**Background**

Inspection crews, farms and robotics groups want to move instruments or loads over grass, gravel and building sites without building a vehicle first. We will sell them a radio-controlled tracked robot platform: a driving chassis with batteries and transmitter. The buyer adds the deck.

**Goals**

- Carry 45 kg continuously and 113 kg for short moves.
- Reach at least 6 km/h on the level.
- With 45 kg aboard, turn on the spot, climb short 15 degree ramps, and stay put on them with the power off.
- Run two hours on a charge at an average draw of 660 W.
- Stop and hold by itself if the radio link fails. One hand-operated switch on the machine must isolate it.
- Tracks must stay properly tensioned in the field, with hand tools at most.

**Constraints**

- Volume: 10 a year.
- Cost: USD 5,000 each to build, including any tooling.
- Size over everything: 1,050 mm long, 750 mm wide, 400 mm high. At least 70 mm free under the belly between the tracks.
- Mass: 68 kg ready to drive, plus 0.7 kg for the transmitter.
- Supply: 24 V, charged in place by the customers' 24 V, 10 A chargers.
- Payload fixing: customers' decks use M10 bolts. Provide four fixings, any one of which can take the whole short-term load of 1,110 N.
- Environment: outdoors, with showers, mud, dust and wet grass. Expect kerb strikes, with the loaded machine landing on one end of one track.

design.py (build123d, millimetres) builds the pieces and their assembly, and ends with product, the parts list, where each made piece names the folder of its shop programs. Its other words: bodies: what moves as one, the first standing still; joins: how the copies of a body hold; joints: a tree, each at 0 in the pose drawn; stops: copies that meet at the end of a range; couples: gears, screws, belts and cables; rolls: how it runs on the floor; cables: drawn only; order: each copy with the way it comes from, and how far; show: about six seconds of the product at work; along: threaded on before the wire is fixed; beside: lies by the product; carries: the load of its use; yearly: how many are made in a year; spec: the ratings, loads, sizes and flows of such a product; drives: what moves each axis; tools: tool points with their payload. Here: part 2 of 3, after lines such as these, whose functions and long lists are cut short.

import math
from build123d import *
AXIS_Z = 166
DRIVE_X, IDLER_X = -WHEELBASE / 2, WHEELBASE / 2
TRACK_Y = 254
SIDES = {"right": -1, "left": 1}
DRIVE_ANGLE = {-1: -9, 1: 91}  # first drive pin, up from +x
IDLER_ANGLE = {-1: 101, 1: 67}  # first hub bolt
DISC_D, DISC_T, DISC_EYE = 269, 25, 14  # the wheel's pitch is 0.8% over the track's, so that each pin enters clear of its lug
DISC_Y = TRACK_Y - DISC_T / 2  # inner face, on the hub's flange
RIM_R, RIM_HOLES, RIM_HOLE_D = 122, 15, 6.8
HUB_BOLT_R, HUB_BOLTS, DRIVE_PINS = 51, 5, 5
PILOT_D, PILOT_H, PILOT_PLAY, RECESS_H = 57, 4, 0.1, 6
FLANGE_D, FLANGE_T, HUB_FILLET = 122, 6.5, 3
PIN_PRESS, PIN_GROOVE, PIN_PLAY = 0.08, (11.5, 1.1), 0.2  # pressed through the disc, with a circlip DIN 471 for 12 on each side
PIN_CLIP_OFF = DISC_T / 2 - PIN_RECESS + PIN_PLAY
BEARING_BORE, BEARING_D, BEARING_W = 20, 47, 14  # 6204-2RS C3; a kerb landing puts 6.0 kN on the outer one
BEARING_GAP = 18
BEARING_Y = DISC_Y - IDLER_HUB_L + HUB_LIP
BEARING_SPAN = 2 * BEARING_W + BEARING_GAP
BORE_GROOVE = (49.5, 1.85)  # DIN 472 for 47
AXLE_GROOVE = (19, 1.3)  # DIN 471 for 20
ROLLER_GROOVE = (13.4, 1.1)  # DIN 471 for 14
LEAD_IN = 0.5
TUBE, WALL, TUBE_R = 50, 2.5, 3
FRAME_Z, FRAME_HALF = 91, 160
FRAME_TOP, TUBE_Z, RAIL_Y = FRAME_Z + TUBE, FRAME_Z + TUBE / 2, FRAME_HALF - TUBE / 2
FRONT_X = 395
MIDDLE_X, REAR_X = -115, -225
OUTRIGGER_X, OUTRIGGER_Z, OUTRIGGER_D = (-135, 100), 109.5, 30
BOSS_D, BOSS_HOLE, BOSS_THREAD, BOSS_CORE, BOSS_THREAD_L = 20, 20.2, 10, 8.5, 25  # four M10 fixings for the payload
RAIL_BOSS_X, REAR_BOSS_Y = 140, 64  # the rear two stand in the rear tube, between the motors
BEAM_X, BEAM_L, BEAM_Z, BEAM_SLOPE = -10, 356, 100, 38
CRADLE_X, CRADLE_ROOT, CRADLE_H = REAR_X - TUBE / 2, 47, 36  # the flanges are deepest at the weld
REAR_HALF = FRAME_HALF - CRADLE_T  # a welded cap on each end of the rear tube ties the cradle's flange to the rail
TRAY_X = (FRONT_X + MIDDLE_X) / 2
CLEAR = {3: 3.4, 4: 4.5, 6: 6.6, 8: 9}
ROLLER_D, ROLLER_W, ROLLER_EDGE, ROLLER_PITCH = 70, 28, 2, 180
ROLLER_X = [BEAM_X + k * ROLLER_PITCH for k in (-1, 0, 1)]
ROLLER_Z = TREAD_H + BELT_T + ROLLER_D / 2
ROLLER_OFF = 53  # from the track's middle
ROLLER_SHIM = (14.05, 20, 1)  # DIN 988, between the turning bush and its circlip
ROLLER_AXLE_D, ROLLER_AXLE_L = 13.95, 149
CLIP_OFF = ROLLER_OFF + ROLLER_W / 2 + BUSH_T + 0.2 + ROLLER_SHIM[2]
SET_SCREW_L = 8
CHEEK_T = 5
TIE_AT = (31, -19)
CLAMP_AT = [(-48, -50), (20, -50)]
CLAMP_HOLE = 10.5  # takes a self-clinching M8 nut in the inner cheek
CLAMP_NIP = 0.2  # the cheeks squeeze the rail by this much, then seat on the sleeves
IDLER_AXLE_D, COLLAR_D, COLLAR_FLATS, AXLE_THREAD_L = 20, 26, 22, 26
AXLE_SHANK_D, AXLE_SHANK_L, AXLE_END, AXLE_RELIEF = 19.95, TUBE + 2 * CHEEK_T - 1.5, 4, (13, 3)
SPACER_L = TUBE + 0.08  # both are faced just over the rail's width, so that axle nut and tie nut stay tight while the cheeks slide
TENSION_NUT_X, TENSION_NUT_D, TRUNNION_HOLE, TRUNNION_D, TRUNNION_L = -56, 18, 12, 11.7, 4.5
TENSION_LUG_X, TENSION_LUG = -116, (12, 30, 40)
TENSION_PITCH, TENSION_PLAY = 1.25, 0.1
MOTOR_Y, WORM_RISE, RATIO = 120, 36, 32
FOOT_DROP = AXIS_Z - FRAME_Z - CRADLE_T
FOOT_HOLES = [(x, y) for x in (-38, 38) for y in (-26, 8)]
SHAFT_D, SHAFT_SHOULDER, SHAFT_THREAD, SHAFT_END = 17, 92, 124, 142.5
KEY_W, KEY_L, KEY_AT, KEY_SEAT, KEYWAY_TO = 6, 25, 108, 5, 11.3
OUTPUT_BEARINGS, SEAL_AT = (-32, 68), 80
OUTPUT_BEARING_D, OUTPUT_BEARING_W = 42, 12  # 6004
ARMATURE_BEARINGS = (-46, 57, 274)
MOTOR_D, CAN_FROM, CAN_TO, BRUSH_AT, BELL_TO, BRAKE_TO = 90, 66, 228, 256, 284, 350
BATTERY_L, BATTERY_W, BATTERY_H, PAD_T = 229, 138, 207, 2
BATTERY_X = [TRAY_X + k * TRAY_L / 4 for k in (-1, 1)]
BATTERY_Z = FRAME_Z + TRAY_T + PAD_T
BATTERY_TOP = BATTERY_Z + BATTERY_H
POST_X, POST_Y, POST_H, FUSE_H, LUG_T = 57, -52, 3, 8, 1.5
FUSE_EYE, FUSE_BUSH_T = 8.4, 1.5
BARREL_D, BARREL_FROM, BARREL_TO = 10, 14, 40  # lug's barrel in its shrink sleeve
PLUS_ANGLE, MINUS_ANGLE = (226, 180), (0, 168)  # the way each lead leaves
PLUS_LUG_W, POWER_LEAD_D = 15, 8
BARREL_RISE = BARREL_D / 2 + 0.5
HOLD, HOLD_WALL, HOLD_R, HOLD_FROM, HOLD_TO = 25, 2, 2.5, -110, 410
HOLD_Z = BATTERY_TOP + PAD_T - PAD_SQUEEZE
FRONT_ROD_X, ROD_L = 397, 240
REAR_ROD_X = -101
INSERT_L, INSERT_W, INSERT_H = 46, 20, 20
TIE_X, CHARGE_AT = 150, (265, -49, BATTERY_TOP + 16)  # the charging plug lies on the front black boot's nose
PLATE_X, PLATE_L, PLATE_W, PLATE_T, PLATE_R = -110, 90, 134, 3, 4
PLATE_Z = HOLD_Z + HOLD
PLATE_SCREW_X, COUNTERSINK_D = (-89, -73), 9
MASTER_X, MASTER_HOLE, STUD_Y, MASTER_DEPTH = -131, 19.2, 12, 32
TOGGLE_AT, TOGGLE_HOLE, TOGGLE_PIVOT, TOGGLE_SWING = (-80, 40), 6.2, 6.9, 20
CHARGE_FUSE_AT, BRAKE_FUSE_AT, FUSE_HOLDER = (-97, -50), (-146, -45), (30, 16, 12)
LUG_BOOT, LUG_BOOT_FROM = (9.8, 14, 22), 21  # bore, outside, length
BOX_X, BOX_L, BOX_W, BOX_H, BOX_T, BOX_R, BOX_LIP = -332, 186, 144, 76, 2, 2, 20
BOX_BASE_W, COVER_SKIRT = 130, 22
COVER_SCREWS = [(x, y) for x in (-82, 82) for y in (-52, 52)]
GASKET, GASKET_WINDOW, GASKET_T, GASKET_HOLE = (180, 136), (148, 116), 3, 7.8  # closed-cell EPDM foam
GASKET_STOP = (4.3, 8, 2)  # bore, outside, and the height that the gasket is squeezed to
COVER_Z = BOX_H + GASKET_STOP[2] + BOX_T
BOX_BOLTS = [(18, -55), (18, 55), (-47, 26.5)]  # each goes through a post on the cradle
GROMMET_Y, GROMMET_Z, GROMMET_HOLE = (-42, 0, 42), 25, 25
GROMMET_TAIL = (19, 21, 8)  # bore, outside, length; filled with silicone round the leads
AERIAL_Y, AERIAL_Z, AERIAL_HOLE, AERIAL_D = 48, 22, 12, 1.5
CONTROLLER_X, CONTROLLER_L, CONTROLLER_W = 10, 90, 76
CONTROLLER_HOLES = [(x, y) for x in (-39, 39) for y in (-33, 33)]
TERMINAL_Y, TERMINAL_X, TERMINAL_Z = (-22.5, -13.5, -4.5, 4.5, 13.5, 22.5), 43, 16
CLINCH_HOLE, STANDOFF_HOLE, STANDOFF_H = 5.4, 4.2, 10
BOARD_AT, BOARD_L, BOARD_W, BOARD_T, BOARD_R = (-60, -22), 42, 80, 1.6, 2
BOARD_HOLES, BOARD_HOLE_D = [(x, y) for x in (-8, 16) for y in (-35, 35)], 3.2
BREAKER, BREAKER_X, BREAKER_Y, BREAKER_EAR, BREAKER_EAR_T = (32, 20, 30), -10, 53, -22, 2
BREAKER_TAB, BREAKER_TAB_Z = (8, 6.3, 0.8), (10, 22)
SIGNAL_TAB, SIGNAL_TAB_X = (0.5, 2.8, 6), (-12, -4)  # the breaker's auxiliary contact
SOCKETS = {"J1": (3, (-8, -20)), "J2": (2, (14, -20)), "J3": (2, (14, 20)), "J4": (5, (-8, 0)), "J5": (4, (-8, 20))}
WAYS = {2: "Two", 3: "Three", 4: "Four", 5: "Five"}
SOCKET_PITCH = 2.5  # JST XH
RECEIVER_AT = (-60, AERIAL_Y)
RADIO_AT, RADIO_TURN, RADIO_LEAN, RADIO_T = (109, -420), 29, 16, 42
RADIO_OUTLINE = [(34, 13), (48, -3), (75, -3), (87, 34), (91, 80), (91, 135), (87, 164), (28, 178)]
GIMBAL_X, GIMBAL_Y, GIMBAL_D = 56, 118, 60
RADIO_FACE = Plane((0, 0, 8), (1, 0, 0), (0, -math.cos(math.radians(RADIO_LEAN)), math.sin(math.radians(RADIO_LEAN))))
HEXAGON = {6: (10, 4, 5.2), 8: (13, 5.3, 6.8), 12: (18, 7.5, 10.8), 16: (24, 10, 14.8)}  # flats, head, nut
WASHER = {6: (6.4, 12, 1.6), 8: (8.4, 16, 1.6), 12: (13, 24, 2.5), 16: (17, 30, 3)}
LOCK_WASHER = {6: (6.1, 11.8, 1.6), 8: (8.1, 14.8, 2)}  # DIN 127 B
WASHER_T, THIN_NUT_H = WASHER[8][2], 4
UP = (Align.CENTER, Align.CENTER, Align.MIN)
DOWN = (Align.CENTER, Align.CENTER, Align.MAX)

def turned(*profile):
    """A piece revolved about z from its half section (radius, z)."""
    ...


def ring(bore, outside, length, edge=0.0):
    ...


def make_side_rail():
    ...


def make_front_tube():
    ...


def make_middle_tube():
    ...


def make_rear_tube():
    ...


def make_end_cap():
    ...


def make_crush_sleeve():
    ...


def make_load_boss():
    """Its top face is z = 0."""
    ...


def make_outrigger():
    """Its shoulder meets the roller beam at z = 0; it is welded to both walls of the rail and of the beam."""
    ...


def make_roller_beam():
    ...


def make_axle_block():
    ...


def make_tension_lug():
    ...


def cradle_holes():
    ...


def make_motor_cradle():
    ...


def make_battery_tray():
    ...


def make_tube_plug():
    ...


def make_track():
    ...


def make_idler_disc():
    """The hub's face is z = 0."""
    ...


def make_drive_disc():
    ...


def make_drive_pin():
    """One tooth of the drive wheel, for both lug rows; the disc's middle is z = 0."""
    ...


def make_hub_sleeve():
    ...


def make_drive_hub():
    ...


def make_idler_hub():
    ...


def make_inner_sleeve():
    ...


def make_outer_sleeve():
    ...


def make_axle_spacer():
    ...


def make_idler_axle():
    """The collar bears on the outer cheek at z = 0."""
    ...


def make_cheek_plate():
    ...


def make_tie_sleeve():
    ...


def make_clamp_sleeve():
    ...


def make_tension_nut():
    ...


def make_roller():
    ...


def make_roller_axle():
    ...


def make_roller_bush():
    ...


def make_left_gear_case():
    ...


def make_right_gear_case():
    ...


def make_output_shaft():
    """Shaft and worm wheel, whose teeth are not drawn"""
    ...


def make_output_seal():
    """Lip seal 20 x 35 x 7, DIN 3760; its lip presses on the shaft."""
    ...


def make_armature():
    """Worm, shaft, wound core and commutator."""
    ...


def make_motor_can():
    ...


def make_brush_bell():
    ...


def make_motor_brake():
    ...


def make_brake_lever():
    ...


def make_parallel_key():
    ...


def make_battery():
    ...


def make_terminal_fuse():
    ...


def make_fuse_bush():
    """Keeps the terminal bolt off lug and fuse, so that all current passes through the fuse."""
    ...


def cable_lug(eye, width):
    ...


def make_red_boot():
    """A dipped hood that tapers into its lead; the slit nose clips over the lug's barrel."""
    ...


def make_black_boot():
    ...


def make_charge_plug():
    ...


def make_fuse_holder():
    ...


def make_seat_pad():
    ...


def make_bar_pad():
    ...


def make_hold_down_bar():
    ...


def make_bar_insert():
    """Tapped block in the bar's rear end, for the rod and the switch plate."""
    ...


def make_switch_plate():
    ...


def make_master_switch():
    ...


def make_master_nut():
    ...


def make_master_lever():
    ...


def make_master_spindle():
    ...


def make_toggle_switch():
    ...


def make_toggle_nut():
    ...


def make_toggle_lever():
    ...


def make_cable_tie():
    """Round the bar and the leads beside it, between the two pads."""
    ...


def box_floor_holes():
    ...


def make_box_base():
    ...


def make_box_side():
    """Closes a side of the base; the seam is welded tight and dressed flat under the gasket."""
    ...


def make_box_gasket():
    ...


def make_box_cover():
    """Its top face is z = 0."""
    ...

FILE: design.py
def make_motor_breaker():
    with BuildPart() as breaker:
        Box(*BREAKER, align=UP)
        fillet(breaker.edges().filter_by(Axis.Z), 2)
        with BuildSketch():
            SlotCenterPoint((BREAKER_EAR / 2, 0), (BREAKER_EAR, 0), 11)
            with Locations((BREAKER_EAR, 0)):
                Circle(CLEAR[4] / 2, mode=Mode.SUBTRACT)
        extrude(amount=BREAKER_EAR_T)
        with Locations(*[((BREAKER[0] + BREAKER_TAB[0]) / 2, 0, z) for z in BREAKER_TAB_Z]):
            Box(*BREAKER_TAB)
        with Locations(*[(x, 0, BREAKER[2]) for x in SIGNAL_TAB_X]):
            Box(*SIGNAL_TAB, align=UP)
    return breaker.part


def make_controller_sink():
    with BuildPart() as sink:
        Box(CONTROLLER_L, CONTROLLER_W, 5, align=UP)
        with GridLocations(0, 58, 1, 2):
            Box(62, 2, 32, align=UP)
        with GridLocations(6, 67, 11, 2):
            Box(2, 9, 32, align=UP)
        with Locations(*CONTROLLER_HOLES):
            Hole(CLEAR[4] / 2)
    return sink.part


def make_controller_board():
    with BuildPart() as board:
        Box(CONTROLLER_L, 55, 1.6, align=UP)
        with GridLocations(18, 20, 3, 2):
            Cylinder(7, 22, align=UP)  # capacitors
        with Locations((-40, 0)):
            Box(8, 21, 12, align=UP)  # signal terminals
        with Locations((-39, 19)):
            Box(9, 14, 6, align=UP)  # mode switches
    return board.part


def make_controller_terminals():
    with BuildPart() as block:
        Box(15, 55, 17, align=(Align.MAX, Align.CENTER, Align.MIN))
        with Locations(*[(-7.5, y, 17) for y in TERMINAL_Y]):
            Hole(3.2, 3)
    return block.part


def make_controller_fan():
    with BuildPart() as fan:
        with BuildSketch():
            RectangleRounded(60, 60, 4)
            Circle(28, mode=Mode.SUBTRACT)
            Circle(12)
            with PolarLocations(19.5, 7):
                Rectangle(19, 4, rotation=15)
        extrude(amount=14)
    return fan.part


def make_brake_board():
    with BuildPart() as board:
        with BuildSketch():
            RectangleRounded(BOARD_L, BOARD_W, BOARD_R)
            with Locations(*BOARD_HOLES):
                Circle(BOARD_HOLE_D / 2, mode=Mode.SUBTRACT)
        extrude(amount=BOARD_T)
    return board.part


def socket(ways):
    """JST XH header; its row of pins lies along y."""
    length = (ways + 1) * SOCKET_PITCH
    with BuildPart() as header:
        Box(5.75, length, 7, align=UP)
        with Locations((0, 0, 2)):
            Box(4.2, length - 1.6, 5, align=UP, mode=Mode.SUBTRACT)
        with Locations((-2.5, 0, 3)):
            Box(2, 1.5, 4, align=UP, mode=Mode.SUBTRACT)  # key slot
    return header.part


def plug(ways):
    with BuildPart() as housing:
        Box(4.24, (ways + 1) * SOCKET_PITCH - 1.56, 7.8, align=UP)  # tight in its header
        with Locations((-2.4, 0, 1.5)):
            Box(0.8, 1.2, 6.3, align=UP)  # key
    return housing.part


def make_receiver():
    with BuildPart() as receiver:
        Box(36, 26, 13, align=UP)
        fillet(receiver.edges().filter_by(Axis.Z), 3)
        with Locations((12, 0, 13)):
            Box(8, 18, 8, align=UP)  # servo plugs
    return receiver.part


def grommet(hole, bore, outside):
    with BuildPart() as piece:
        with Locations((0, 0, 1), (0, 0, -BOX_T - 1)):
            Cylinder(outside / 2, 2)
        fillet(piece.edges().filter_by(GeomType.CIRCLE), 0.8)
        Cylinder(hole / 2, BOX_T, align=DOWN)
        Hole(bore / 2)
    return piece.part


def make_grommet():
    with BuildPart() as piece:
        add(grommet(GROMMET_HOLE, GROMMET_TAIL[0], 31))
        add(ring(*GROMMET_TAIL))
    return piece.part


def make_relief_tie():
    with BuildPart() as tie:
        add(ring(GROMMET_TAIL[1], GROMMET_TAIL[1] + 2.6, 4.8))  # it gathers the grommet's tail onto the leads; both are drawn round
        with Locations((0, GROMMET_TAIL[1] / 2 + 0.4)):
            Box(8, 5.6, 7.9, align=(Align.CENTER, Align.MIN, Align.MIN))
    return tie.part


# ---------------------------------------------------------------- bought transmitter

def both_sides(half):
    return [*half, *[(-x, y) for x, y in reversed(half)]]


def make_transmitter():
    gimbals = [(s * GIMBAL_X, GIMBAL_Y) for s in (-1, 1)]
    with BuildPart() as case:
        with BuildSketch(RADIO_FACE) as outline:
            Polygon(*both_sides(RADIO_OUTLINE), align=None)
            fillet(outline.vertices(), 14)
        extrude(amount=-RADIO_T)
        depth = Axis(RADIO_FACE.origin, RADIO_FACE.z_dir)
        fillet(case.faces().sort_by(depth)[0].edges(), 9)
        fillet(case.faces().sort_by(depth)[-1].edges(), 6)
        with BuildSketch(RADIO_FACE.offset(-RADIO_T + 12)):  # battery door
            with Locations((0, 48)):
                RectangleRounded(96, 74, 6)
        extrude(amount=-27)
        with BuildSketch(RADIO_FACE.offset(-28)):  # aerial's foot
            Polygon((-28, 172), (28, 172), (20, 186), (8, 200), (-8, 200), (-20, 186), align=None)
        extrude(amount=12)
        mast = Plane(RADIO_FACE.from_local_coords((0, 170, -22)), RADIO_FACE.x_dir, RADIO_FACE.y_dir)
        with Locations(mast):
            Cone(11, 4.5, 86, align=UP)
        with BuildSketch(RADIO_FACE):  # centre panel, badge, trim bezels and gimbal rims
            Polygon(*both_sides([(10, 72), (23, 82), (23, 124), (12, 143)]), align=None)
            Polygon(*both_sides([(29, 23), (33, 46), (10, 54)]), align=None)
            with Locations(*[(x, 73) for x, _ in gimbals]):
                Ellipse(25, 9)
            with Locations(*gimbals):
                Circle(GIMBAL_D / 2 - 1.5)
        extrude(amount=1.5)
        with BuildSketch(RADIO_FACE):  # spine and trim rockers
            with Locations((0, 132)):
                RectangleRounded(17, 80, 4)
            with Locations(*[(x, 73) for x, _ in gimbals]):
                SlotOverall(26, 7)
            with Locations((-17, 105), (17, 105)):
                SlotOverall(26, 6, rotation=90)
        extrude(amount=5)
        with Locations(Plane(RADIO_FACE.from_local_coords((0, 170, -4)), z_dir=(1, 0, 0))):  # boss under the aerial
            Cylinder(10, 54)
            Cylinder(12.5, 18)
        for x, y in gimbals:
            with Locations(RADIO_FACE.shift_origin(RADIO_FACE.from_local_coords((x, y))).offset(1.5)):
                Cone(20, GIMBAL_D / 2 - 3.5, 8.5, align=DOWN, mode=Mode.SUBTRACT)
        with BuildSketch(RADIO_FACE):  # gimbal screws
            with Locations(*[(x + dx, y + 28) for x, y in gimbals for dx in (-24, 24)]):
                Circle(2)
        extrude(amount=-2, mode=Mode.SUBTRACT)
        split(bisect_by=Plane.XY)
    return case.part


def make_gimbal():
    with BuildPart() as gimbal:
        Cylinder(19.5, 1.5, align=UP)
        with BuildSketch(Plane.YZ):
            with Locations((0, -6)):
                Circle(14)
            Rectangle(30, 30, align=(Align.CENTER, Align.MAX), mode=Mode.SUBTRACT)
        extrude(amount=14, both=True)
        with Locations((0, 0, 5)):
            Box(20, 8, 4, align=UP, mode=Mode.SUBTRACT)
    return gimbal.part


def make_stick():
    return turned((0, 0), (2, 0), (2, 14), (4.5, 15), (4.5, 27), (3.5, 28), (0, 28))


def make_radio_switch():
    return turned((0, 0), (4.5, 0), (4.5, 2), (3, 2), (3, 5), (1.4, 5), (2.4, 20), (1.5, 22), (0, 22))


def make_strap_eye():
    with BuildPart() as eye:
        with BuildSketch(Plane.YZ) as side:
            Polygon((-16, 0), (12, 0), (10, 12), (-2, 12), align=None)
            fillet(side.vertices().group_by(Axis.Y)[-1], 4)
            with Locations((4, 6.5)):
                Circle(2.5, mode=Mode.SUBTRACT)
        extrude(amount=2, both=True)
    return eye.part


# ---------------------------------------------------------------- standard parts

def hexagon(flats, height):
    corner, edge = flats / math.sqrt(3), 0.06 * flats
    with BuildPart() as head:
        with BuildSketch():
            RegularPolygon(corner, 6)
        extrude(amount=height)
        add(turned((0, 0), (0.49 * flats, 0), (corner + 0.1, edge), (corner + 0.1, height - edge), (0.49 * flats, height), (0, height)), mode=Mode.INTERSECT)
    return head.part


def rod(d, length):
    with BuildPart() as shank:
        Cylinder(d / 2, length, align=DOWN)
        chamfer(shank.edges().sort_by(Axis.Z)[0], min(0.6, 0.12 * d))
    return shank.part


def hex_bolt(d, length):
    with BuildPart() as bolt:
        add(hexagon(*HEXAGON[d][:2]))
        add(rod(d, length))
    return bolt.part


def hex_nut(d, height=None, nylon=False):
    flats, _, full = HEXAGON[d]
    with BuildPart() as nut:
        add(hexagon(flats, height or full))
        if nylon:
            with Locations((0, 0, full)):
                Cone(0.47 * flats, 0.4 * flats, 0.3 * d, align=UP)
        Hole(d / 2)
    return nut.part


def clinch_nut(d, hole, outside, height, shank):
    return turned((d / 2, -shank), (hole / 2, -shank), (hole / 2, 0), (outside / 2, 0), (outside / 2, height), (d / 2, height))


def lock_washer(d):
    """A split ring, pressed flat."""
    with BuildPart() as washer:
        add(ring(*LOCK_WASHER[d]))
        Box(d, 0.6, d, align=(Align.MIN, Align.CENTER, Align.MIN), mode=Mode.SUBTRACT)
    return washer.part


def socket_screw(d, length, head, key):
    """head: its half section from the shank up, none for a set screw; key: the socket's flats."""
    top = head[-1][1] if head else 0
    with BuildPart() as screw:
        add(rod(d, length))
        if head:
            add(turned((0, head[0][1]), *head, (0, top)))
        with BuildSketch(Plane.XY.offset(top)):
            RegularPolygon(key / 2, 6, major_radius=False)
        extrude(amount=-0.6 * key, mode=Mode.SUBTRACT)
    return screw.part


def shaft_circlip(groove, thickness, back, lug):
    inner = groove / 2
    with BuildPart() as clip:
        with BuildSketch():
            with Locations((0, 0.2 * back)):
                Circle(inner + 0.8 * back)
            Rectangle(3 * lug, inner + lug, align=(Align.CENTER, Align.MAX))
            Circle(inner + lug, mode=Mode.INTERSECT)
            Circle(inner, mode=Mode.SUBTRACT)
            Rectangle(lug, 2 * groove, align=(Align.CENTER, Align.MAX), mode=Mode.SUBTRACT)
            with Locations(*[(s * lug, -math.sqrt((inner + lug / 2) ** 2 - lug ** 2)) for s in (-1, 1)]):
                Circle(lug / 4, mode=Mode.SUBTRACT)
        extrude(amount=thickness)
    return clip.part


def make_bore_circlip():
    outer = BORE_GROOVE[0] / 2
    with BuildPart() as clip:
        with BuildSketch():
            Circle(outer)
            with Locations((0, -0.8)):
                Circle(outer - 3.3, mode=Mode.SUBTRACT)
            with Locations((0, -outer)):
                Rectangle(17, 13)
            Circle(outer, mode=Mode.INTERSECT)
            Rectangle(7.1, 2 * outer, align=(Align.CENTER, Align.MAX), mode=Mode.SUBTRACT)
            with Locations((-6, 4.25 - outer), (6, 4.25 - outer)):
                Circle(1.25, mode=Mode.SUBTRACT)
        extrude(amount=1.75)
    return clip.part


# ---------------------------------------------------------------- places

def across(s, x, y, z, angle=0):
    """A place y out from the middle on side s; its z points outward, its x lies at the angle up from forward."""
    return Plane((x, s * y, z), (math.cos(math.radians(angle)), 0, math.sin(math.radians(angle))), (0, s, 0)).location


def along(x, y, z):
    """A place whose z points forward."""
    return Plane((x, y, z), (0, 1, 0), (1, 0, 0)).location


def lift(z):
    return Pos(0, 0, z)


def circle_of(places, radius, count):
    return [p * Rot(0, 0, 360 * k / count) * Pos(radius, 0, 0) for p in places for k in range(count)]


FLIP = Rot(180, 0, 0)
BOTH = list(SIDES.values())
FLOOR_Z = FRAME_TOP + BOX_T
BOARD_Z = FRAME_TOP + STANDOFF_H
STUD_Z = PLATE_Z - MASTER_DEPTH

if __name__ == "__main__":
    drive_wheels = [across(s, DRIVE_X, DISC_Y, AXIS_Z, DRIVE_ANGLE[s]) for s in BOTH]
    idlers = [across(s, IDLER_X, DISC_Y, AXIS_Z, IDLER_ANGLE[s]) for s in BOTH]
    outputs = [p * lift(MOTOR_Y - DISC_Y) for p in drive_wheels]
    motors = [along(DRIVE_X, s * MOTOR_Y, AXIS_Z + WORM_RISE) for s in BOTH]
    hub_bolts = circle_of(drive_wheels + idlers, HUB_BOLT_R, HUB_BOLTS)
    pins = [p * lift(DISC_T / 2) for p in circle_of(drive_wheels, RIM_R, DRIVE_PINS)]
    seats = [p * lift(BEARING_Y - DISC_Y) for p in idlers]
    idler_bearings = [p * lift(z) for p in seats for z in (0, BEARING_W + BEARING_GAP)]
    stations = [across(s, x, TRACK_Y, ROLLER_Z) for s in BOTH for x in ROLLER_X]
    axle_ends = [p * end for p in stations for end in (Location(), FLIP)]
    cheek_y, grip = FRAME_HALF + CHEEK_T, TUBE + 2 * CHEEK_T
    axles = [across(s, IDLER_X, cheek_y, AXIS_Z) for s in BOTH]
    clamps = [across(s, IDLER_X + x, cheek_y, AXIS_Z + z) for s in BOTH for x, z in CLAMP_AT]
    ties = [across(s, IDLER_X + TIE_AT[0], cheek_y, AXIS_Z + TIE_AT[1]) for s in BOTH]
    jacks = [along(IDLER_X + TENSION_LUG_X, s * RAIL_Y, AXIS_Z) for s in BOTH]
    jack_face = TENSION_LUG[0] / 2
    cradle = Pos(CRADLE_X, 0, FRAME_Z)
    feet = [cradle * Pos(x, y) * FLIP for x, y in cradle_holes()]
    plus = [Pos(x - POST_X, POST_Y, BATTERY_TOP) * Rot(0, 0, a) for x, a in zip(BATTERY_X, PLUS_ANGLE)]
    minus = [Pos(x + POST_X, POST_Y, BATTERY_TOP) * Rot(0, 0, a) for x, a in zip(BATTERY_X, MINUS_ANGLE)]
    fuse_lugs = [p * lift(POST_H + FUSE_H) for p in plus]
    plain_lugs = [p * lift(POST_H) for p in minus] + [Pos(MASTER_X, s * STUD_Y, STUD_Z) * Rot(0, 0, s * 90) * FLIP for s in BOTH]
    lug_seats = [p * lift(LUG_T + FUSE_BUSH_T) for p in fuse_lugs] + [p * lift(LUG_T) for p in plain_lugs]
    lug_heads = [p * lift(WASHER_T + LOCK_WASHER[6][2]) for p in lug_seats]
    rod_seats = [Pos(FRONT_ROD_X, 0, FRAME_Z) * FLIP, Pos(REAR_ROD_X, 0, FRAME_Z) * FLIP, Pos(FRONT_ROD_X, 0, HOLD_Z + HOLD_WALL)]
    box = Pos(BOX_X, 0, FRAME_TOP)
    box_bolts = [box * Pos(x, y) for x, y in BOX_BOLTS]
    controller = box * Pos(CONTROLLER_X, 0, BOX_T)
    board = box * Pos(*BOARD_AT, STANDOFF_H)
    sockets = {n: [board * Pos(*at, BOARD_T) for ways, at in SOCKETS.values() if ways == n] for n in WAYS}
    breakers = [box * Pos(BREAKER_X, s * BREAKER_Y, BOX_T) for s in BOTH]
    bosses = [Pos(RAIL_BOSS_X, s * RAIL_Y, FRAME_TOP) for s in BOTH] + [Pos(REAR_X, s * REAR_BOSS_Y, FRAME_TOP) for s in BOTH]
    radio = Pos(*RADIO_AT) * Rot(0, 0, RADIO_TURN)
    face = radio * RADIO_FACE.location
    radio_switches = [face * Pos(x, y) for x, y in ((-68, 155), (-47, 159), (68, 155))]
    (x0, y0), (x1, y1) = RADIO_OUTLINE[-2:]
    shoulder = math.atan2(y1 - y0, x0 - x1)
    radio_switches += [face * Pos(s * (x0 - 14 * math.cos(shoulder)), y0 + 14 * math.sin(shoulder), -24) * Rot(0, 0, -s * math.degrees(shoulder)) * Rot(-90, 0, 0) for s in BOTH]

    side_rail, outrigger, roller_beam, axle_block = make_side_rail(), make_outrigger(), make_roller_beam(), make_axle_block()
    tension_lug, tube_plug, track = make_tension_lug(), make_tube_plug(), make_track()
    drive_hub, idler_hub, idler_axle = make_drive_hub(), make_idler_hub(), make_idler_axle()
    roller, roller_axle, roller_bush, cheek_plate = make_roller(), make_roller_axle(), make_roller_bush(), make_cheek_plate()
    battery, roller_clip = make_battery(), shaft_circlip(ROLLER_GROOVE[0], 1, 2.1, 3.5)
    washer = {d: ring(*sizes) for d, sizes in WASHER.items()}
    locknut = {d: hex_nut(d, nylon=True) for d in HEXAGON}
    hub_bolt, foot_bolt = hex_bolt(8, 45), hex_bolt(8, 25)
    hub_sleeve, drive_pin, pin_clip = make_hub_sleeve(), make_drive_pin(), shaft_circlip(PIN_GROOVE[0], 1, 1.8, 3.3)
    button_head = [(3.8, 0), (3.8, 0.35), (3.45, 0.9), (1.7, 2.2)]

    assembly = Compound(children=[
        *[Pos(0, s * RAIL_Y, TUBE_Z) * side_rail for s in BOTH],  # Side rail
        Pos(FRONT_X, 0, TUBE_Z) * make_front_tube(),  # Front tube-1
        Pos(MIDDLE_X, 0, TUBE_Z) * make_middle_tube(),  # Middle tube-1
        Pos(REAR_X, 0, TUBE_Z) * make_rear_tube(),  # Rear tube-1
        *[across(s, REAR_X, REAR_HALF, TUBE_Z) * make_end_cap() for s in BOTH],  # End cap
        *[Pos(x, y, FRAME_Z) * make_crush_sleeve() for x, y in [(FRONT_ROD_X, 0), (REAR_ROD_X, 0), *[(BOX_X + x, y) for x, y in BOX_BOLTS]]],  # Crush sleeve
        cradle * make_motor_cradle(),  # Motor cradle-1
        Pos(TRAY_X, 0, FRAME_Z) * make_battery_tray(),  # Battery tray-1
        *[p * make_load_boss() for p in bosses],  # Load boss
        *[across(s, x, TRACK_Y - TUBE / 2, OUTRIGGER_Z) * outrigger for s in BOTH for x in OUTRIGGER_X],  # Outrigger
        *[Pos(BEAM_X, s * TRACK_Y, BEAM_Z) * roller_beam for s in BOTH],  # Roller beam
        *[Pos(p.position) * axle_block for p in stations],  # Axle block
        *[Pos(IDLER_X + TENSION_LUG_X, s * RAIL_Y, FRAME_TOP) * tension_lug for s in BOTH],  # Tension lug
        *[across(s, FRONT_X, FRAME_HALF, TUBE_Z) * tube_plug for s in BOTH],  # Tube plug

        *[p * roller_axle for p in stations],  # Roller axle
        *[Pos(p.position) * FLIP * lift(ROLLER_AXLE_D / 2 + SET_SCREW_L) * socket_screw(6, SET_SCREW_L, [], 3) for p in stations],  # Set screw
        *[p * lift(ROLLER_OFF) * roller for p in axle_ends],  # Roller
        *[p * lift(ROLLER_OFF) * end * lift(ROLLER_W / 2) * roller_bush for p in axle_ends for end in (Location(), FLIP)],  # Roller bush
        *[p * lift(CLIP_OFF) * FLIP * ring(*ROLLER_SHIM) for p in axle_ends],  # Roller shim
        *[p * lift(CLIP_OFF) * roller_clip for p in axle_ends],  # Roller circlip

        *[Plane.XZ.offset(-y - CHEEK_T).location * Pos(IDLER_X, AXIS_Z) * cheek_plate
          for y in (-cheek_y, TUBE - FRAME_HALF, FRAME_HALF, cheek_y - grip)],  # Cheek plate
        *[p * idler_axle for p in axles],  # Idler axle
        *[p * lift(-(grip + SPACER_L) / 2) * make_axle_spacer() for p in axles],  # Axle spacer
        *[p * lift(-grip) * FLIP * washer[16] for p in axles],  # Axle washer
        *[p * lift(-grip - WASHER[16][2]) * FLIP * locknut[16] for p in axles],  # Axle nut
        *[p * Pos(TENSION_NUT_X, 0, -grip / 2) * make_tension_nut() for p in axles],  # Tension nut
        *[p * lift(CLAMP_NIP - CHEEK_T - TUBE) * make_clamp_sleeve() for p in clamps],  # Clamp sleeve
        *[p * lift(WASHER_T + LOCK_WASHER[8][2]) * hex_bolt(8, 70) for p in clamps],  # Clamp bolt
        *[p * washer[8] for p in clamps],  # Clamp washer
        *[p * lift(WASHER_T) * lock_washer(8) for p in clamps],  # Clamp lock washer
        *[p * lift(-grip) * FLIP * clinch_nut(8, CLAMP_HOLE, 12.7, 5.5, 1.4) for p in clamps],  # Clamp nut
        *[p * lift(-(grip + SPACER_L) / 2) * make_tie_sleeve() for p in ties],  # Tie sleeve
        *[p * hex_bolt(6, 70) for p in ties],  # Tie bolt
        *[p * lift(-grip) * FLIP * locknut[6] for p in ties],  # Tie nut
        *[p * FLIP * lift(jack_face + WASHER_T + TENSION_PLAY) * hex_bolt(8, 80) for p in jacks],  # Tension screw
        *[p * end * lift(jack_face) * washer[8] for p in jacks for end in (FLIP, Location())],  # Tension washer
        *[p * lift(jack_face + WASHER_T + TENSION_PLAY + k * THIN_NUT_H) * hex_nut(8, THIN_NUT_H) for p in jacks for k in (0, 1)],  # Collar nut

        *[p * idler_hub for p in idlers],  # Idler hub
        *[p * ring(BEARING_BORE, 27, BEARING_W) for p in idler_bearings],  # Idler bearing inner
        *[p * ring(27.1, BEARING_D, BEARING_W, 0.3) for p in idler_bearings],  # Idler bearing outer
        *[p * lift(BEARING_W) * make_inner_sleeve() for p in seats],  # Inner sleeve
        *[p * lift(BEARING_W) * make_outer_sleeve() for p in seats],  # Outer sleeve
        *[p * lift(BEARING_SPAN) * make_bore_circlip() for p in seats],  # Bore circlip
        *[p * lift(BEARING_SPAN) * shaft_circlip(AXLE_GROOVE[0], 1.2, 2.6, 4) for p in seats],  # Axle circlip

        Pos(DRIVE_X, -MOTOR_Y, AXIS_Z) * make_right_gear_case(),  # Right gear case-1
        Pos(DRIVE_X, MOTOR_Y, AXIS_Z) * make_left_gear_case(),  # Left gear case-1
        *[p * make_output_shaft() for p in outputs],  # Output shaft
        *[p * lift(z) * ring(BEARING_BORE + 0.04, OUTPUT_BEARING_D, OUTPUT_BEARING_W, 0.3) for p in outputs for z in OUTPUT_BEARINGS],  # Output bearing
        *[p * lift(SEAL_AT) * make_output_seal() for p in outputs],  # Output seal
        *[p * make_armature() for p in motors],  # Armature
        *[p * lift(z) * ring(12.04, 28, 8, 0.3) for p in motors for z in ARMATURE_BEARINGS],  # Armature bearing
        *[p * lift(CAN_FROM) * make_motor_can() for p in motors],  # Motor can
        *[p * lift(CAN_TO) * Rot(0, 0, a) * make_brush_bell() for p, a in zip(motors, (90, 0))],  # Brush bell
        *[p * lift(BELL_TO) * make_motor_brake() for p in motors],  # Motor brake
        *[p * lift(BRAKE_TO) * Rot(0, 0, a) * make_brake_lever() for p, a in zip(motors, (200, -20))],  # Brake lever
        *[p * washer[8] for p in feet],  # Motor washer
        *[p * lift(WASHER_T) * lock_washer(8) for p in feet],  # Motor lock washer
        *[p * lift(WASHER_T + LOCK_WASHER[8][2]) * foot_bolt for p in feet],  # Motor bolt
        *[p * Pos(KEY_SEAT, 0, KEY_AT) * Rot(0, 90, 0) * make_parallel_key() for p in outputs],  # Key
        *[p * lift(SHAFT_SHOULDER) * washer[16] for p in outputs],  # Thrust washer
        *[p * drive_hub for p in drive_wheels],  # Drive hub
        *[p * lift(PILOT_H) * washer[12] for p in drive_wheels],  # Shaft washer
        *[p * lift(PILOT_H + WASHER[12][2]) * locknut[12] for p in drive_wheels],  # Shaft nut

        *[p * make_drive_disc() for p in drive_wheels],  # Drive disc
        *[p * make_idler_disc() for p in idlers],  # Idler disc
        *[p * hub_sleeve for p in hub_bolts],  # Hub sleeve
        *[p * lift(DISC_T) * washer[8] for p in hub_bolts],  # Hub washer
        *[p * lift(DISC_T + WASHER_T) * hub_bolt for p in hub_bolts],  # Hub bolt
        *[p * lift(-FLANGE_T) * FLIP * locknut[8] for p in hub_bolts],  # Hub nut
        *[p * drive_pin for p in pins],  # Drive pin
        *[p * end * lift(PIN_CLIP_OFF) * pin_clip for p in pins for end in (Location(), FLIP)],  # Pin circlip
        *[Pos(0, s * TRACK_Y, 0) * track for s in BOTH],  # Track

        *[Pos(x, 0, BATTERY_Z - PAD_T) * make_seat_pad() for x in BATTERY_X],  # Seat pad
        *[Pos(x, 0, BATTERY_Z) * battery for x in BATTERY_X],  # Battery
        *[p * lift(POST_H) * make_terminal_fuse() for p in plus],  # Terminal fuse
        *[p * lift(LUG_T) * FLIP * cable_lug(FUSE_EYE, PLUS_LUG_W) for p in fuse_lugs],  # Plus lug
        *[p * lift(LUG_T) * make_fuse_bush() for p in fuse_lugs],  # Insulating bush
        *[p * cable_lug(WASHER[6][0], 13) for p in plain_lugs],  # Cable lug
        *[p * washer[6] for p in lug_seats],  # Lug washer
        *[p * lift(WASHER_T) * lock_washer(6) for p in lug_seats],  # Lug lock washer
        *[p * hex_bolt(6, 25) for p in lug_heads[:2]],  # Plus bolt
        *[p * hex_bolt(6, 16) for p in lug_heads[2:]],  # Lug bolt
        *[p * make_red_boot() for p in plus],  # Red boot
        *[p * make_black_boot() for p in minus],  # Black boot
        *[p * along(LUG_BOOT_FROM, 0, BARREL_RISE) * ring(*LUG_BOOT, LEAD_IN) for p in plain_lugs[2:]],  # Lug boot
        Pos(*CHARGE_AT) * make_charge_plug(),  # Charge plug-1
        *[Pos(x, 0, HOLD_Z - PAD_T) * make_bar_pad() for x in BATTERY_X],  # Bar pad
        Pos(0, 0, HOLD_Z + HOLD / 2) * make_hold_down_bar(),  # Hold down bar-1
        Pos(HOLD_FROM, 0, PLATE_Z - HOLD_WALL) * make_bar_insert(),  # Bar insert-1
        Pos(TIE_X, 0, HOLD_Z) * make_cable_tie(),  # Cable tie-1
        *[Pos(x, 0, FRAME_Z - 11 + ROD_L) * rod(6, ROD_L) for x in (FRONT_ROD_X, REAR_ROD_X)],  # Hold down rod
        *[p * washer[6] for p in rod_seats + [Pos(FRONT_ROD_X, 0, FRAME_TOP)]],  # Rod washer
        *[p * lift(WASHER_T) * locknut[6] for p in rod_seats],  # Rod locknut
        Pos(FRONT_ROD_X, 0, FRAME_TOP + WASHER_T) * hex_nut(6),  # Rod nut-1

        Pos(PLATE_X, 0, PLATE_Z) * make_switch_plate(),  # Switch plate-1
        *[Pos(x, 0, PLATE_Z + PLATE_T) * socket_screw(4, 16, [(2, -2.48), (4.48, 0)], 2.5) for x in PLATE_SCREW_X],  # Plate screw
        Pos(MASTER_X, 0, PLATE_Z) * make_master_switch(),  # Master switch-1
        Pos(MASTER_X, 0, PLATE_Z + PLATE_T) * make_master_nut(),  # Master nut-1
        Pos(MASTER_X, 0, PLATE_Z) * make_master_spindle(),  # Master spindle-1
        Pos(MASTER_X, 0, PLATE_Z) * make_master_lever(),  # Master lever-1
        Pos(*CHARGE_FUSE_AT, PLATE_Z) * make_fuse_holder(),  # Charge fuse-1
        Pos(*BRAKE_FUSE_AT, PLATE_Z) * Rot(0, 0, 90) * make_fuse_holder(),  # Brake fuse-1
        Pos(*TOGGLE_AT, PLATE_Z) * make_toggle_switch(),  # Toggle switch-1
        Pos(*TOGGLE_AT, PLATE_Z + PLATE_T) * make_toggle_nut(),  # Toggle nut-1

        Pos(*TOGGLE_AT, PLATE_Z + TOGGLE_PIVOT) * Rot(0, -TOGGLE_SWING / 2, 0) * make_toggle_lever(),  # Toggle lever-1

        box * make_box_base(),  # Box base-1
        *[box * across(s, 0, BOX_BASE_W / 2, BOX_H / 2) * make_box_side() for s in BOTH],  # Box side
        box * lift(COVER_Z - BOX_T - GASKET_T) * make_box_gasket(),  # Box gasket-1
        *[box * Pos(x, y, BOX_H) * ring(*GASKET_STOP) for x, y in COVER_SCREWS],  # Cover spacer
        box * lift(COVER_Z) * make_box_cover(),  # Box cover-1
        *[p * lift(BOX_T) * hex_bolt(6, 65) for p in box_bolts],  # Box bolt
        *[p * lift(-TUBE) * FLIP * washer[6] for p in box_bolts],  # Box washer
        *[p * lift(-TUBE - WASHER_T) * FLIP * locknut[6] for p in box_bolts],  # Box nut
        *[box * Pos(*at) * FLIP * clinch_nut(4, CLINCH_HOLE, 7.9, 2, 0.9)
          for at in [(x, y, BOX_H - BOX_T) for x, y in COVER_SCREWS] + [(x, y, 0) for x, y, d in box_floor_holes() if d == CLINCH_HOLE]],  # Clinch nut
        *[box * Pos(x, y, COVER_Z) * socket_screw(4, 10, button_head, 2.5) for x, y in COVER_SCREWS],  # Cover screw
        *[box * along(BOX_L / 2, y, GROMMET_Z) * make_grommet() for y in GROMMET_Y],  # Grommet
        *[box * along(BOX_L / 2 + 2.5, y, GROMMET_Z) * Rot(0, 0, 180) * make_relief_tie() for y in GROMMET_Y],  # Relief tie
        box * along(-BOX_L / 2, AERIAL_Y, AERIAL_Z) * FLIP * grommet(AERIAL_HOLE, AERIAL_D, 16),  # Aerial grommet-1
        controller * make_controller_sink(),  # Controller sink-1
        controller * lift(5) * make_controller_board(),  # Controller board-1
        controller * Pos(TERMINAL_X, 0, 6.6) * make_controller_terminals(),  # Controller terminals-1
        controller * lift(32) * make_controller_fan(),  # Controller fan-1
        *[controller * Pos(x, y, 5) * socket_screw(4, 10, button_head, 2.5) for x, y in CONTROLLER_HOLES],  # Controller screw
        *[p * make_motor_breaker() for p in breakers],  # Motor breaker
        *[p * Pos(BREAKER_EAR, 0, BREAKER_EAR_T) * socket_screw(4, 8, button_head, 2.5) for p in breakers],  # Breaker screw
        *[board * Pos(x, y, -STANDOFF_H) * ring(3, STANDOFF_HOLE, STANDOFF_H) for x, y in BOARD_HOLES],  # Standoff
        board * make_brake_board(),  # Brake board-1
        *[board * Pos(x, y, BOARD_T) * socket_screw(3, 6, [(2.75, 0), (2.75, 2.7), (2.5, 3)], 2.5) for x, y in BOARD_HOLES],  # Board screw
        *[p * socket(2) for p in sockets[2]],  # Two way socket
        *[p * socket(3) for p in sockets[3]],  # Three way socket
        *[p * socket(4) for p in sockets[4]],  # Four way socket
        *[p * socket(5) for p in sockets[5]],  # Five way socket
        *[p * lift(2) * plug(2) for p in sockets[2]],  # Two way plug
        *[p * lift(2) * plug(3) for p in sockets[3]],  # Three way plug
        *[p * lift(2) * plug(4) for p in sockets[4]],  # Four way plug
        *[p * lift(2) * plug(5) for p in sockets[5]],  # Five way plug
        box * Pos(*RECEIVER_AT, BOX_T) * make_receiver(),  # Receiver-1

        radio * make_transmitter(),  # Transmitter-1
        *[face * Pos(s * GIMBAL_X, GIMBAL_Y, -7) * make_gimbal() for s in BOTH],  # Transmitter gimbal
        *[face * Pos(s * GIMBAL_X, GIMBAL_Y, -2) * make_stick() for s in BOTH],  # Transmitter stick
        *[p * make_radio_switch() for p in radio_switches],  # Transmitter toggle
        face * Pos(0, 79, 1.5) * make_strap_eye(),  # Transmitter eye-1
    ])


def copies(names, count=1, group=0):
    """The copies of each named piece, taken in groups of count."""
    return [f"{name}-{group * count + n + 1}" for name in names.split(", ") for n in range(count)]


def made(name, material, finish, *threads):
    return {name: {"folder": name.lower().replace(" ", "_"), "material": material, "finish": finish, **({"threads": list(threads)} if threads else {})}}


def bought(what, material, finish, grams, *threads, **more):
    return {"bought": what, "material": material, "finish": finish, "grams": grams, **({"threads": list(threads)} if threads else {}), **more}


def thread(male, d, pitch, start, end):
    return {"male": male, "d": d, "pitch": pitch, "from": start, "to": end}


def put(what, way, travel):
    return {"put": what, "from": way, "travel": travel}


def lead(d, colour, *points):
    return {"d": d, "finish": colour + " rubber", "through": [["frame", at, way] for at, way in points]}


def lug_end(x, angle, z):
    way = (math.cos(math.radians(angle)), math.sin(math.radians(angle)), 0)
    return (x + BARREL_TO * way[0], POST_Y + BARREL_TO * way[1], BATTERY_TOP + z), way


AL, SHEET, STAINLESS = "aluminium 6061-T6", "aluminium 5052-H32", "stainless steel 303"
BLACK, ANODISED, BRIGHT = "#1d1c1b paint", "#1d1c1b anodised", "aluminium"
GEARMOTOR = "wheelchair gear motor 24 V 250 W 135 rpm, worm gearbox 32:1 with spring brake"
CONTROLLER = "two-channel motor controller 24 V 2 x 60 A, current limit set to 60 A, with fan, ready output and 5 V output"
MASTER = "battery master switch 24 V 125 A with early-break auxiliary contact 3 A, lever with detents, 3/4 inch stem"
TOGGLE = "miniature two-pole bat switch 3 A 28 V, M6 bush"
RADIO = "two-stick radio transmitter 2.4 GHz, with its own cells"
AHEAD, BACK, ABOVE, BELOW, LEFT, RIGHT = (1, 0, 0), (-1, 0, 0), (0, 0, 1), (0, 0, -1), (0, 1, 0), (0, -1, 0)

pieces = {
    **made("Side rail", AL, BLACK), **made("Front tube", AL, BLACK), **made("Middle tube", AL, BLACK), **made("Rear tube", AL, BLACK),
    **made("Motor cradle", SHEET, BLACK), **made("End cap", SHEET, BLACK), **made("Battery tray", SHEET, BLACK), **made("Outrigger", AL, BLACK),
    **made("Roller beam", AL, BLACK), **made("Axle block", AL, BLACK), **made("Tension lug", AL, BLACK), **made("Crush sleeve", AL, BLACK),
    **made("Load boss", AL, BLACK, thread(False, BOSS_THREAD, 1.5, (0, 0, 0), (0, 0, -BOSS_THREAD_L))),
    **made("Roller axle", STAINLESS, "stainless steel"), **made("Roller", "HDPE", "#1b1b1b plastic"),
    **made("Cheek plate", SHEET, BLACK),
    **made("Idler axle", "steel 42CrMo4", "blackened steel", thread(True, 16, 2, (0, 0, -AXLE_SHANK_L - AXLE_RELIEF[1]), (0, 0, -AXLE_SHANK_L - AXLE_THREAD_L))),
    **made("Axle spacer", AL, ANODISED),
    **made("Tension nut", STAINLESS, "stainless steel", thread(False, 8, TENSION_PITCH, (-TENSION_NUT_D / 2, 0, 0), (TENSION_NUT_D / 2, 0, 0))),
    **made("Tie sleeve", STAINLESS, "stainless steel"), **made("Clamp sleeve", AL, BRIGHT),
    **made("Idler hub", AL, ANODISED), **made("Inner sleeve", AL, BRIGHT), **made("Outer sleeve", AL, BRIGHT),
    **made("Drive hub", "aluminium 7075-T6", ANODISED), **made("Drive disc", "HDPE", "#2e2b29 plastic"), **made("Idler disc", "HDPE", "#2e2b29 plastic"),
    **made("Drive pin", STAINLESS, "stainless steel"), **made("Hub sleeve", AL, BRIGHT),
    **made("Seat pad", "rubber EPDM", "black rubber"), **made("Bar pad", "rubber EPDM", "black rubber"),
    **made("Hold down bar", AL, BLACK),
    **made("Bar insert", AL, BRIGHT, *[thread(False, d, pitch, (x - HOLD_FROM, 0, 0), (x - HOLD_FROM, 0, -INSERT_H))
                                      for x, d, pitch in [(REAR_ROD_X, 6, 1), *[(x, 4, 0.7) for x in PLATE_SCREW_X]]]),
    **made("Switch plate", SHEET, BRIGHT),
    **made("Box base", SHEET, BRIGHT), **made("Box cover", SHEET, BRIGHT), **made("Brake board", "FR4", "green"),
    **made("Box side", SHEET, BRIGHT), **made("Box gasket", "foam", "black rubber"),
    "Track": bought("endless corded rubber track belt 152 x 58 x 37, with moulded-in cross rods and two rows of drive lugs", "rubber NR", "#474444 rubber", 5100),
    "Tube plug": bought("tube end plug or cap, plug for tube 50 x 50 x 1-2.5", "polyethylene", "black plastic", 14.3),
    "Roller bush": bought("flanged sintered bush 14 x 20 x 14, flange 26 x 3", "sintered bronze SINT-A50, oil-soaked", "bronze, brass-coloured", 19.1),
    "Roller shim": bought("shim ring 14 x 20 x 1, steel, DIN 988", "steel", "bright steel", 1.25),
    **{f"{name} lock washer": bought("spring lock washer M8, DIN 127 B, 8.1 x 14.8 x 2", "spring steel", "zinc steel", 1.8) for name in ("Motor", "Clamp")},
    "Clamp nut": bought("self-clinching nut M8 for a 10.5 mm hole, 12.7 x 5.5", "steel", "zinc steel", 3.6, thread(False, 8, 1.25, (0, 0, -1.4), (0, 0, 5.5))),
    "Cover spacer": bought("aluminium round spacer M4 x 2, plain, outside 8", "aluminium", BRIGHT, 0.2),
    "Lug lock washer": bought("spring lock washer M6, DIN 127 B, 6.1 x 11.8 x 1.6", "spring steel", "zinc steel", 1),
    "Roller circlip": bought("shaft circlip DIN 471 14 x 1, groove 13.4 x 1.1", "spring steel", "blackened spring steel", 0.65, flexible=True),
    "Pin circlip": bought("shaft circlip DIN 471 12 x 1, groove 11.5 x 1.1", "spring steel", "blackened spring steel", 0.5, flexible=True),
    "Axle circlip": bought("shaft circlip DIN 471 20 x 1.2, groove 19 x 1.3", "spring steel", "blackened spring steel", 1.3, flexible=True),
    "Bore circlip": bought("bore circlip DIN 472 47 x 1.75, groove 49.5 x 1.85", "spring steel", "blackened spring steel", 6.1, flexible=True),
    "Key": bought("parallel key DIN6885 A 6 x 6 x 25, steel C45", "steel C45", "bright steel", 6.7),
    "Idler bearing inner": {"bought": "BEARING 6204", "grams": 26}, "Idler bearing outer": {"bought": "BEARING 6204", "grams": 80},
    **{f"{side.title()} gear case": bought(GEARMOTOR, "aluminium A380", "#2a2a2c paint", 1150,
                                          *[thread(False, 8, 1.25, (x, s * y, -FOOT_DROP), (x, s * y, 18 - FOOT_DROP)) for x, y in FOOT_HOLES])
       for side, s in SIDES.items()},
    "Output shaft": bought(GEARMOTOR, "steel", "bright steel", 650, thread(True, 12, 1.75, (0, 0, SHAFT_THREAD), (0, 0, SHAFT_END))),
    "Output bearing": bought(GEARMOTOR, "steel", "bright steel", 69),
    "Output seal": bought(GEARMOTOR, "rubber NBR", "black rubber", 8),
    "Armature": bought(GEARMOTOR, "steel", "copper", 1700),
    "Armature bearing": bought(GEARMOTOR, "steel", "bright steel", 21),
    "Motor can": bought(GEARMOTOR, "steel", "black paint", 1450),
    "Brush bell": bought(GEARMOTOR, "aluminium A380", "#2a2a2c paint", 300),
    "Motor brake": bought(GEARMOTOR, "steel", "black plastic", 500),
    "Brake lever": bought(GEARMOTOR, "steel", "zinc steel", 50),
    "Battery": bought("lithium iron phosphate battery 12.8 V 60 Ah, group 22NF, for two in series, with protection circuit 120 A", "ABS", "#2b2a29 plastic", 7000,
                      *[thread(False, 6, 1, (s * POST_X, POST_Y, BATTERY_H + POST_H), (s * POST_X, POST_Y, BATTERY_H - 10)) for s in BOTH]),
    "Terminal fuse": bought("battery terminal fuse 125 A 58 V", "ceramic", "grey plastic", 15),
    "Insulating bush": bought("insulating shoulder bush for M6, 6.2 x 8.2 x 9, flange 14", "PPS-GF40", "brown plastic", 0.6),
    "Charge fuse": bought("in-line holder with mini blade fuse 15 A 32 V", "PA6", "black plastic", 6),
    "Brake fuse": bought("in-line holder with mini blade fuse 3 A 32 V", "PA6", "black plastic", 6),
    "Motor breaker": bought("thermal circuit breaker 20 A 28 V, self-resetting, with 6.3 mm tabs and an auxiliary contact that opens with it", "PA6", "black plastic", 22),
    "Lug boot": bought("insulating boot for a 16 mm2 cable lug, red", "rubber", "#e8324f rubber", 2),
    "Plus lug": bought("crimp cable lug 16 mm2 M8, with shrink sleeve", "copper", "tinned", 10),
    "Cable lug": bought("crimp cable lug 16 mm2 M6, with shrink sleeve", "copper", "tinned", 9),
    "Red boot": bought("battery terminal boot, red", "rubber", "#e8324f rubber", 14),
    "Black boot": bought("battery terminal boot, black", "rubber", "#3a3836 rubber", 13),
    "Charge plug": bought("keyed two-pole charging plug on its lead, 24 V 10 A", "PA6", "grey plastic", 8),
    "Cable tie": bought("black nylon tie strap 4.8 mm wide, drawn round the bar", "pa66", "black plastic", 1.45),
    "Relief tie": bought("black nylon tie strap 4.8 mm wide, drawn round a grommet's tail", "pa66", "black plastic", 0.7, flexible=True),
    "Master switch": bought(MASTER, "steel", "black paint", 120, thread(True, 19, 1.59, (0, 0, 1), (0, 0, 12)),
                            *[thread(False, 6, 1, (0, s * STUD_Y, -MASTER_DEPTH), (0, s * STUD_Y, 13 - MASTER_DEPTH)) for s in BOTH]),
    "Master spindle": bought(MASTER, "brass", "nickel plated", 7),
    "Master lever": bought("push-on lever knob for a 5 mm square", "zinc", "chrome", 30),
    "Master nut": bought("flanged panel nut 3/4-16", "brass", "chrome", 14, thread(False, 19, 1.59, (0, 0, 0), (0, 0, 5))),
    "Toggle switch": bought(TOGGLE, "brass", "nickel plated", 4, thread(True, 6, 0.75, (0, 0, 0.5), (0, 0, 9))),
    "Toggle lever": bought(TOGGLE, "brass", "chrome", 0.6),
    "Toggle nut": bought("panel nut M6 x 0.75", "brass", "nickel plated", 0.5, thread(False, 6, 0.75, (0, 0, 0), (0, 0, 2))),
    "Controller sink": bought(CONTROLLER, "aluminium", BRIGHT, 150), "Controller board": bought(CONTROLLER, "FR4", "green plastic", 55),
    "Controller terminals": bought(CONTROLLER, "PA6", "black plastic", 25), "Controller fan": bought(CONTROLLER, "PBT", "black plastic", 30),
    "Receiver": bought("radio receiver 2.4 GHz 5 V with fail-safe", "ABS", "black plastic", 12),
    "Grommet": bought("sleeved rubber grommet for a 25 mm hole, 25 x 19, 2 mm panel", "rubber", "black rubber", 3),
    "Aerial grommet": bought("closed rubber grommet for a 12 mm hole, pierced 1.5, 2 mm panel", "rubber", "black rubber", 0.9),
    **{f"{word} way socket": bought(f"header JST B{n}B-XH-A, 3 A", "PA6", "white plastic", (n + 1) / 10) for n, word in WAYS.items()},
    **{f"{word} way plug": bought(f"plug JST XHP-{n}, 3 A", "PA6", "white plastic", (n + 1) / 10) for n, word in WAYS.items()},
    "Transmitter": bought(RADIO, "ABS", "#302d2c plastic", 620), "Transmitter gimbal": bought(RADIO, "ABS", "#141414 plastic", 25),
    "Transmitter stick": bought(RADIO, "aluminium", "chrome", 4), "Transmitter toggle": bought(RADIO, "brass", "chrome", 3),
    "Transmitter eye": bought(RADIO, "zinc", "chrome", 7),
    "Hub nut": {"bought": "ISO7040 M8", "finish": "blackened steel"},
    **{name: {"bought": size} for size, names in {
        "ISO4026 M6x8": "Set screw", "ISO4017 M8x70": "Clamp bolt", "ISO4017 M8x80": "Tension screw", "ISO4017 M8x45": "Hub bolt",
        "ISO4017 M8x25": "Motor bolt", "ISO4017 M6x70": "Tie bolt", "ISO4017 M6x65": "Box bolt",
        "ISO4017 M6x25": "Plus bolt", "ISO4017 M6x16": "Lug bolt", f"ROD M6x{ROD_L}": "Hold down rod",
        "ISO10642 M4x16": "Plate screw", "ISO7380 M4x8": "Breaker screw", "ISO7380 M4x10": "Controller screw, Cover screw", "ISO4762 M3x6": "Board screw",
        "ISO7089 M16": "Axle washer, Thrust washer", "ISO7089 M12": "Shaft washer", "ISO7089 M8": "Clamp washer, Tension washer, Motor washer, Hub washer",
        "ISO7089 M6": "Rod washer, Box washer, Lug washer", "ISO7040 M16": "Axle nut", "ISO7040 M12": "Shaft nut",
        "ISO7040 M6": "Tie nut, Rod locknut, Box nut", "ISO4035 M8": "Collar nut", "ISO4032 M6": "Rod nut",
        "CLINCH M4": "Clinch nut", f"STANDOFF M3x{STANDOFF_H}": "Standoff"}.items() for name in names.split(", ")},
}

bodies = {"frame": copies("Side rail", 2), "master lever": copies("Master spindle, Master lever"), "toggle lever": ["Toggle lever-1"]}
joints = [
    {"name": "master switch", "type": "hinge", "on": "frame", "moves": "master lever", "at": (MASTER_X, 0, PLATE_Z), "axis": ABOVE, "range": [0, 90],
     "holds_by": ["Master switch-1", "Master spindle-1"]},
    {"name": "toggle", "type": "hinge", "on": "frame", "moves": "toggle lever", "at": (*TOGGLE_AT, PLATE_Z + TOGGLE_PIVOT), "axis": LEFT,
     "range": [0, TOGGLE_SWING], "holds_by": ["Toggle switch-1", "Toggle lever-1"]},
]
couples, stops, drives = [], [], []
headers = copies("Two way socket", 2) + copies("Three way socket, Four way socket, Five way socket")
plugs = [c.replace("socket", "plug") for c in headers]

# The frame is TIG welded with 5356 filler. The end caps' seams are dressed flush; the cradle's flanges are welded to the caps right through.
joins = [["Battery tray-1", "Front tube-1", "weld"], ["Battery tray-1", "Middle tube-1", "weld"], ["Motor cradle-1", "Rear tube-1", "weld"],
         *[[c, f"{tube} tube-1", "weld"] for c, tube in zip(copies("Crush sleeve", 2), ("Front", "Middle"))],
         *[[c, "Motor cradle-1", "weld"] for c in copies("Crush sleeve", 5)[2:]], ["Cable tie-1", "Hold down bar-1", "tie"],
         *[[c, host, "weld"] for c, host in zip(copies("Load boss", 4), copies("Side rail", 2) + 2 * ["Rear tube-1"])],
         *[[c, "Box base-1", "weld"] for c in copies("Box side", 2)], ["Box gasket-1", "Box cover-1", "glue"],
         ["Receiver-1", "Box base-1", "glue"], *[[c, "Switch plate-1", "glue"] for c in copies("Charge fuse, Brake fuse")],  # double-sided foam tape
         ["Master lever-1", "Master spindle-1", "press"],  # the lever is sold with the switch and kept on its square by a screw
         *[[c, "Box base-1", "press"] for c in copies("Clinch nut", 10) + copies("Standoff", 4)],
         *[[c, "Box base-1", "snap"] for c in copies("Grommet", 3) + ["Aerial grommet-1"]],
         *[[f"Relief tie-{n}", f"Grommet-{n}", "tie"] for n in (1, 2, 3)],
         *[[c, "Brake board-1", "solder"] for c in headers],
         *[[c, header, "press"] for c, header in zip(plugs, headers)],  # friction-locked, pulled by hand
         *[[c, lug, "snap"] for c, lug in zip(copies("Red boot, Black boot", 2), copies("Plus lug, Cable lug", 2))],
         *[[c, lug, "press"] for c, lug in zip(copies("Lug boot", 2), copies("Cable lug", 2, 1))],
         *[[c, f"Roller-{k + 1}", "press"] for k in range(12) for c in copies("Roller bush", 2, k)]]
weld_sides, running_gear, drive_train, wheels_on, rollers_on = [], [], [], [], []
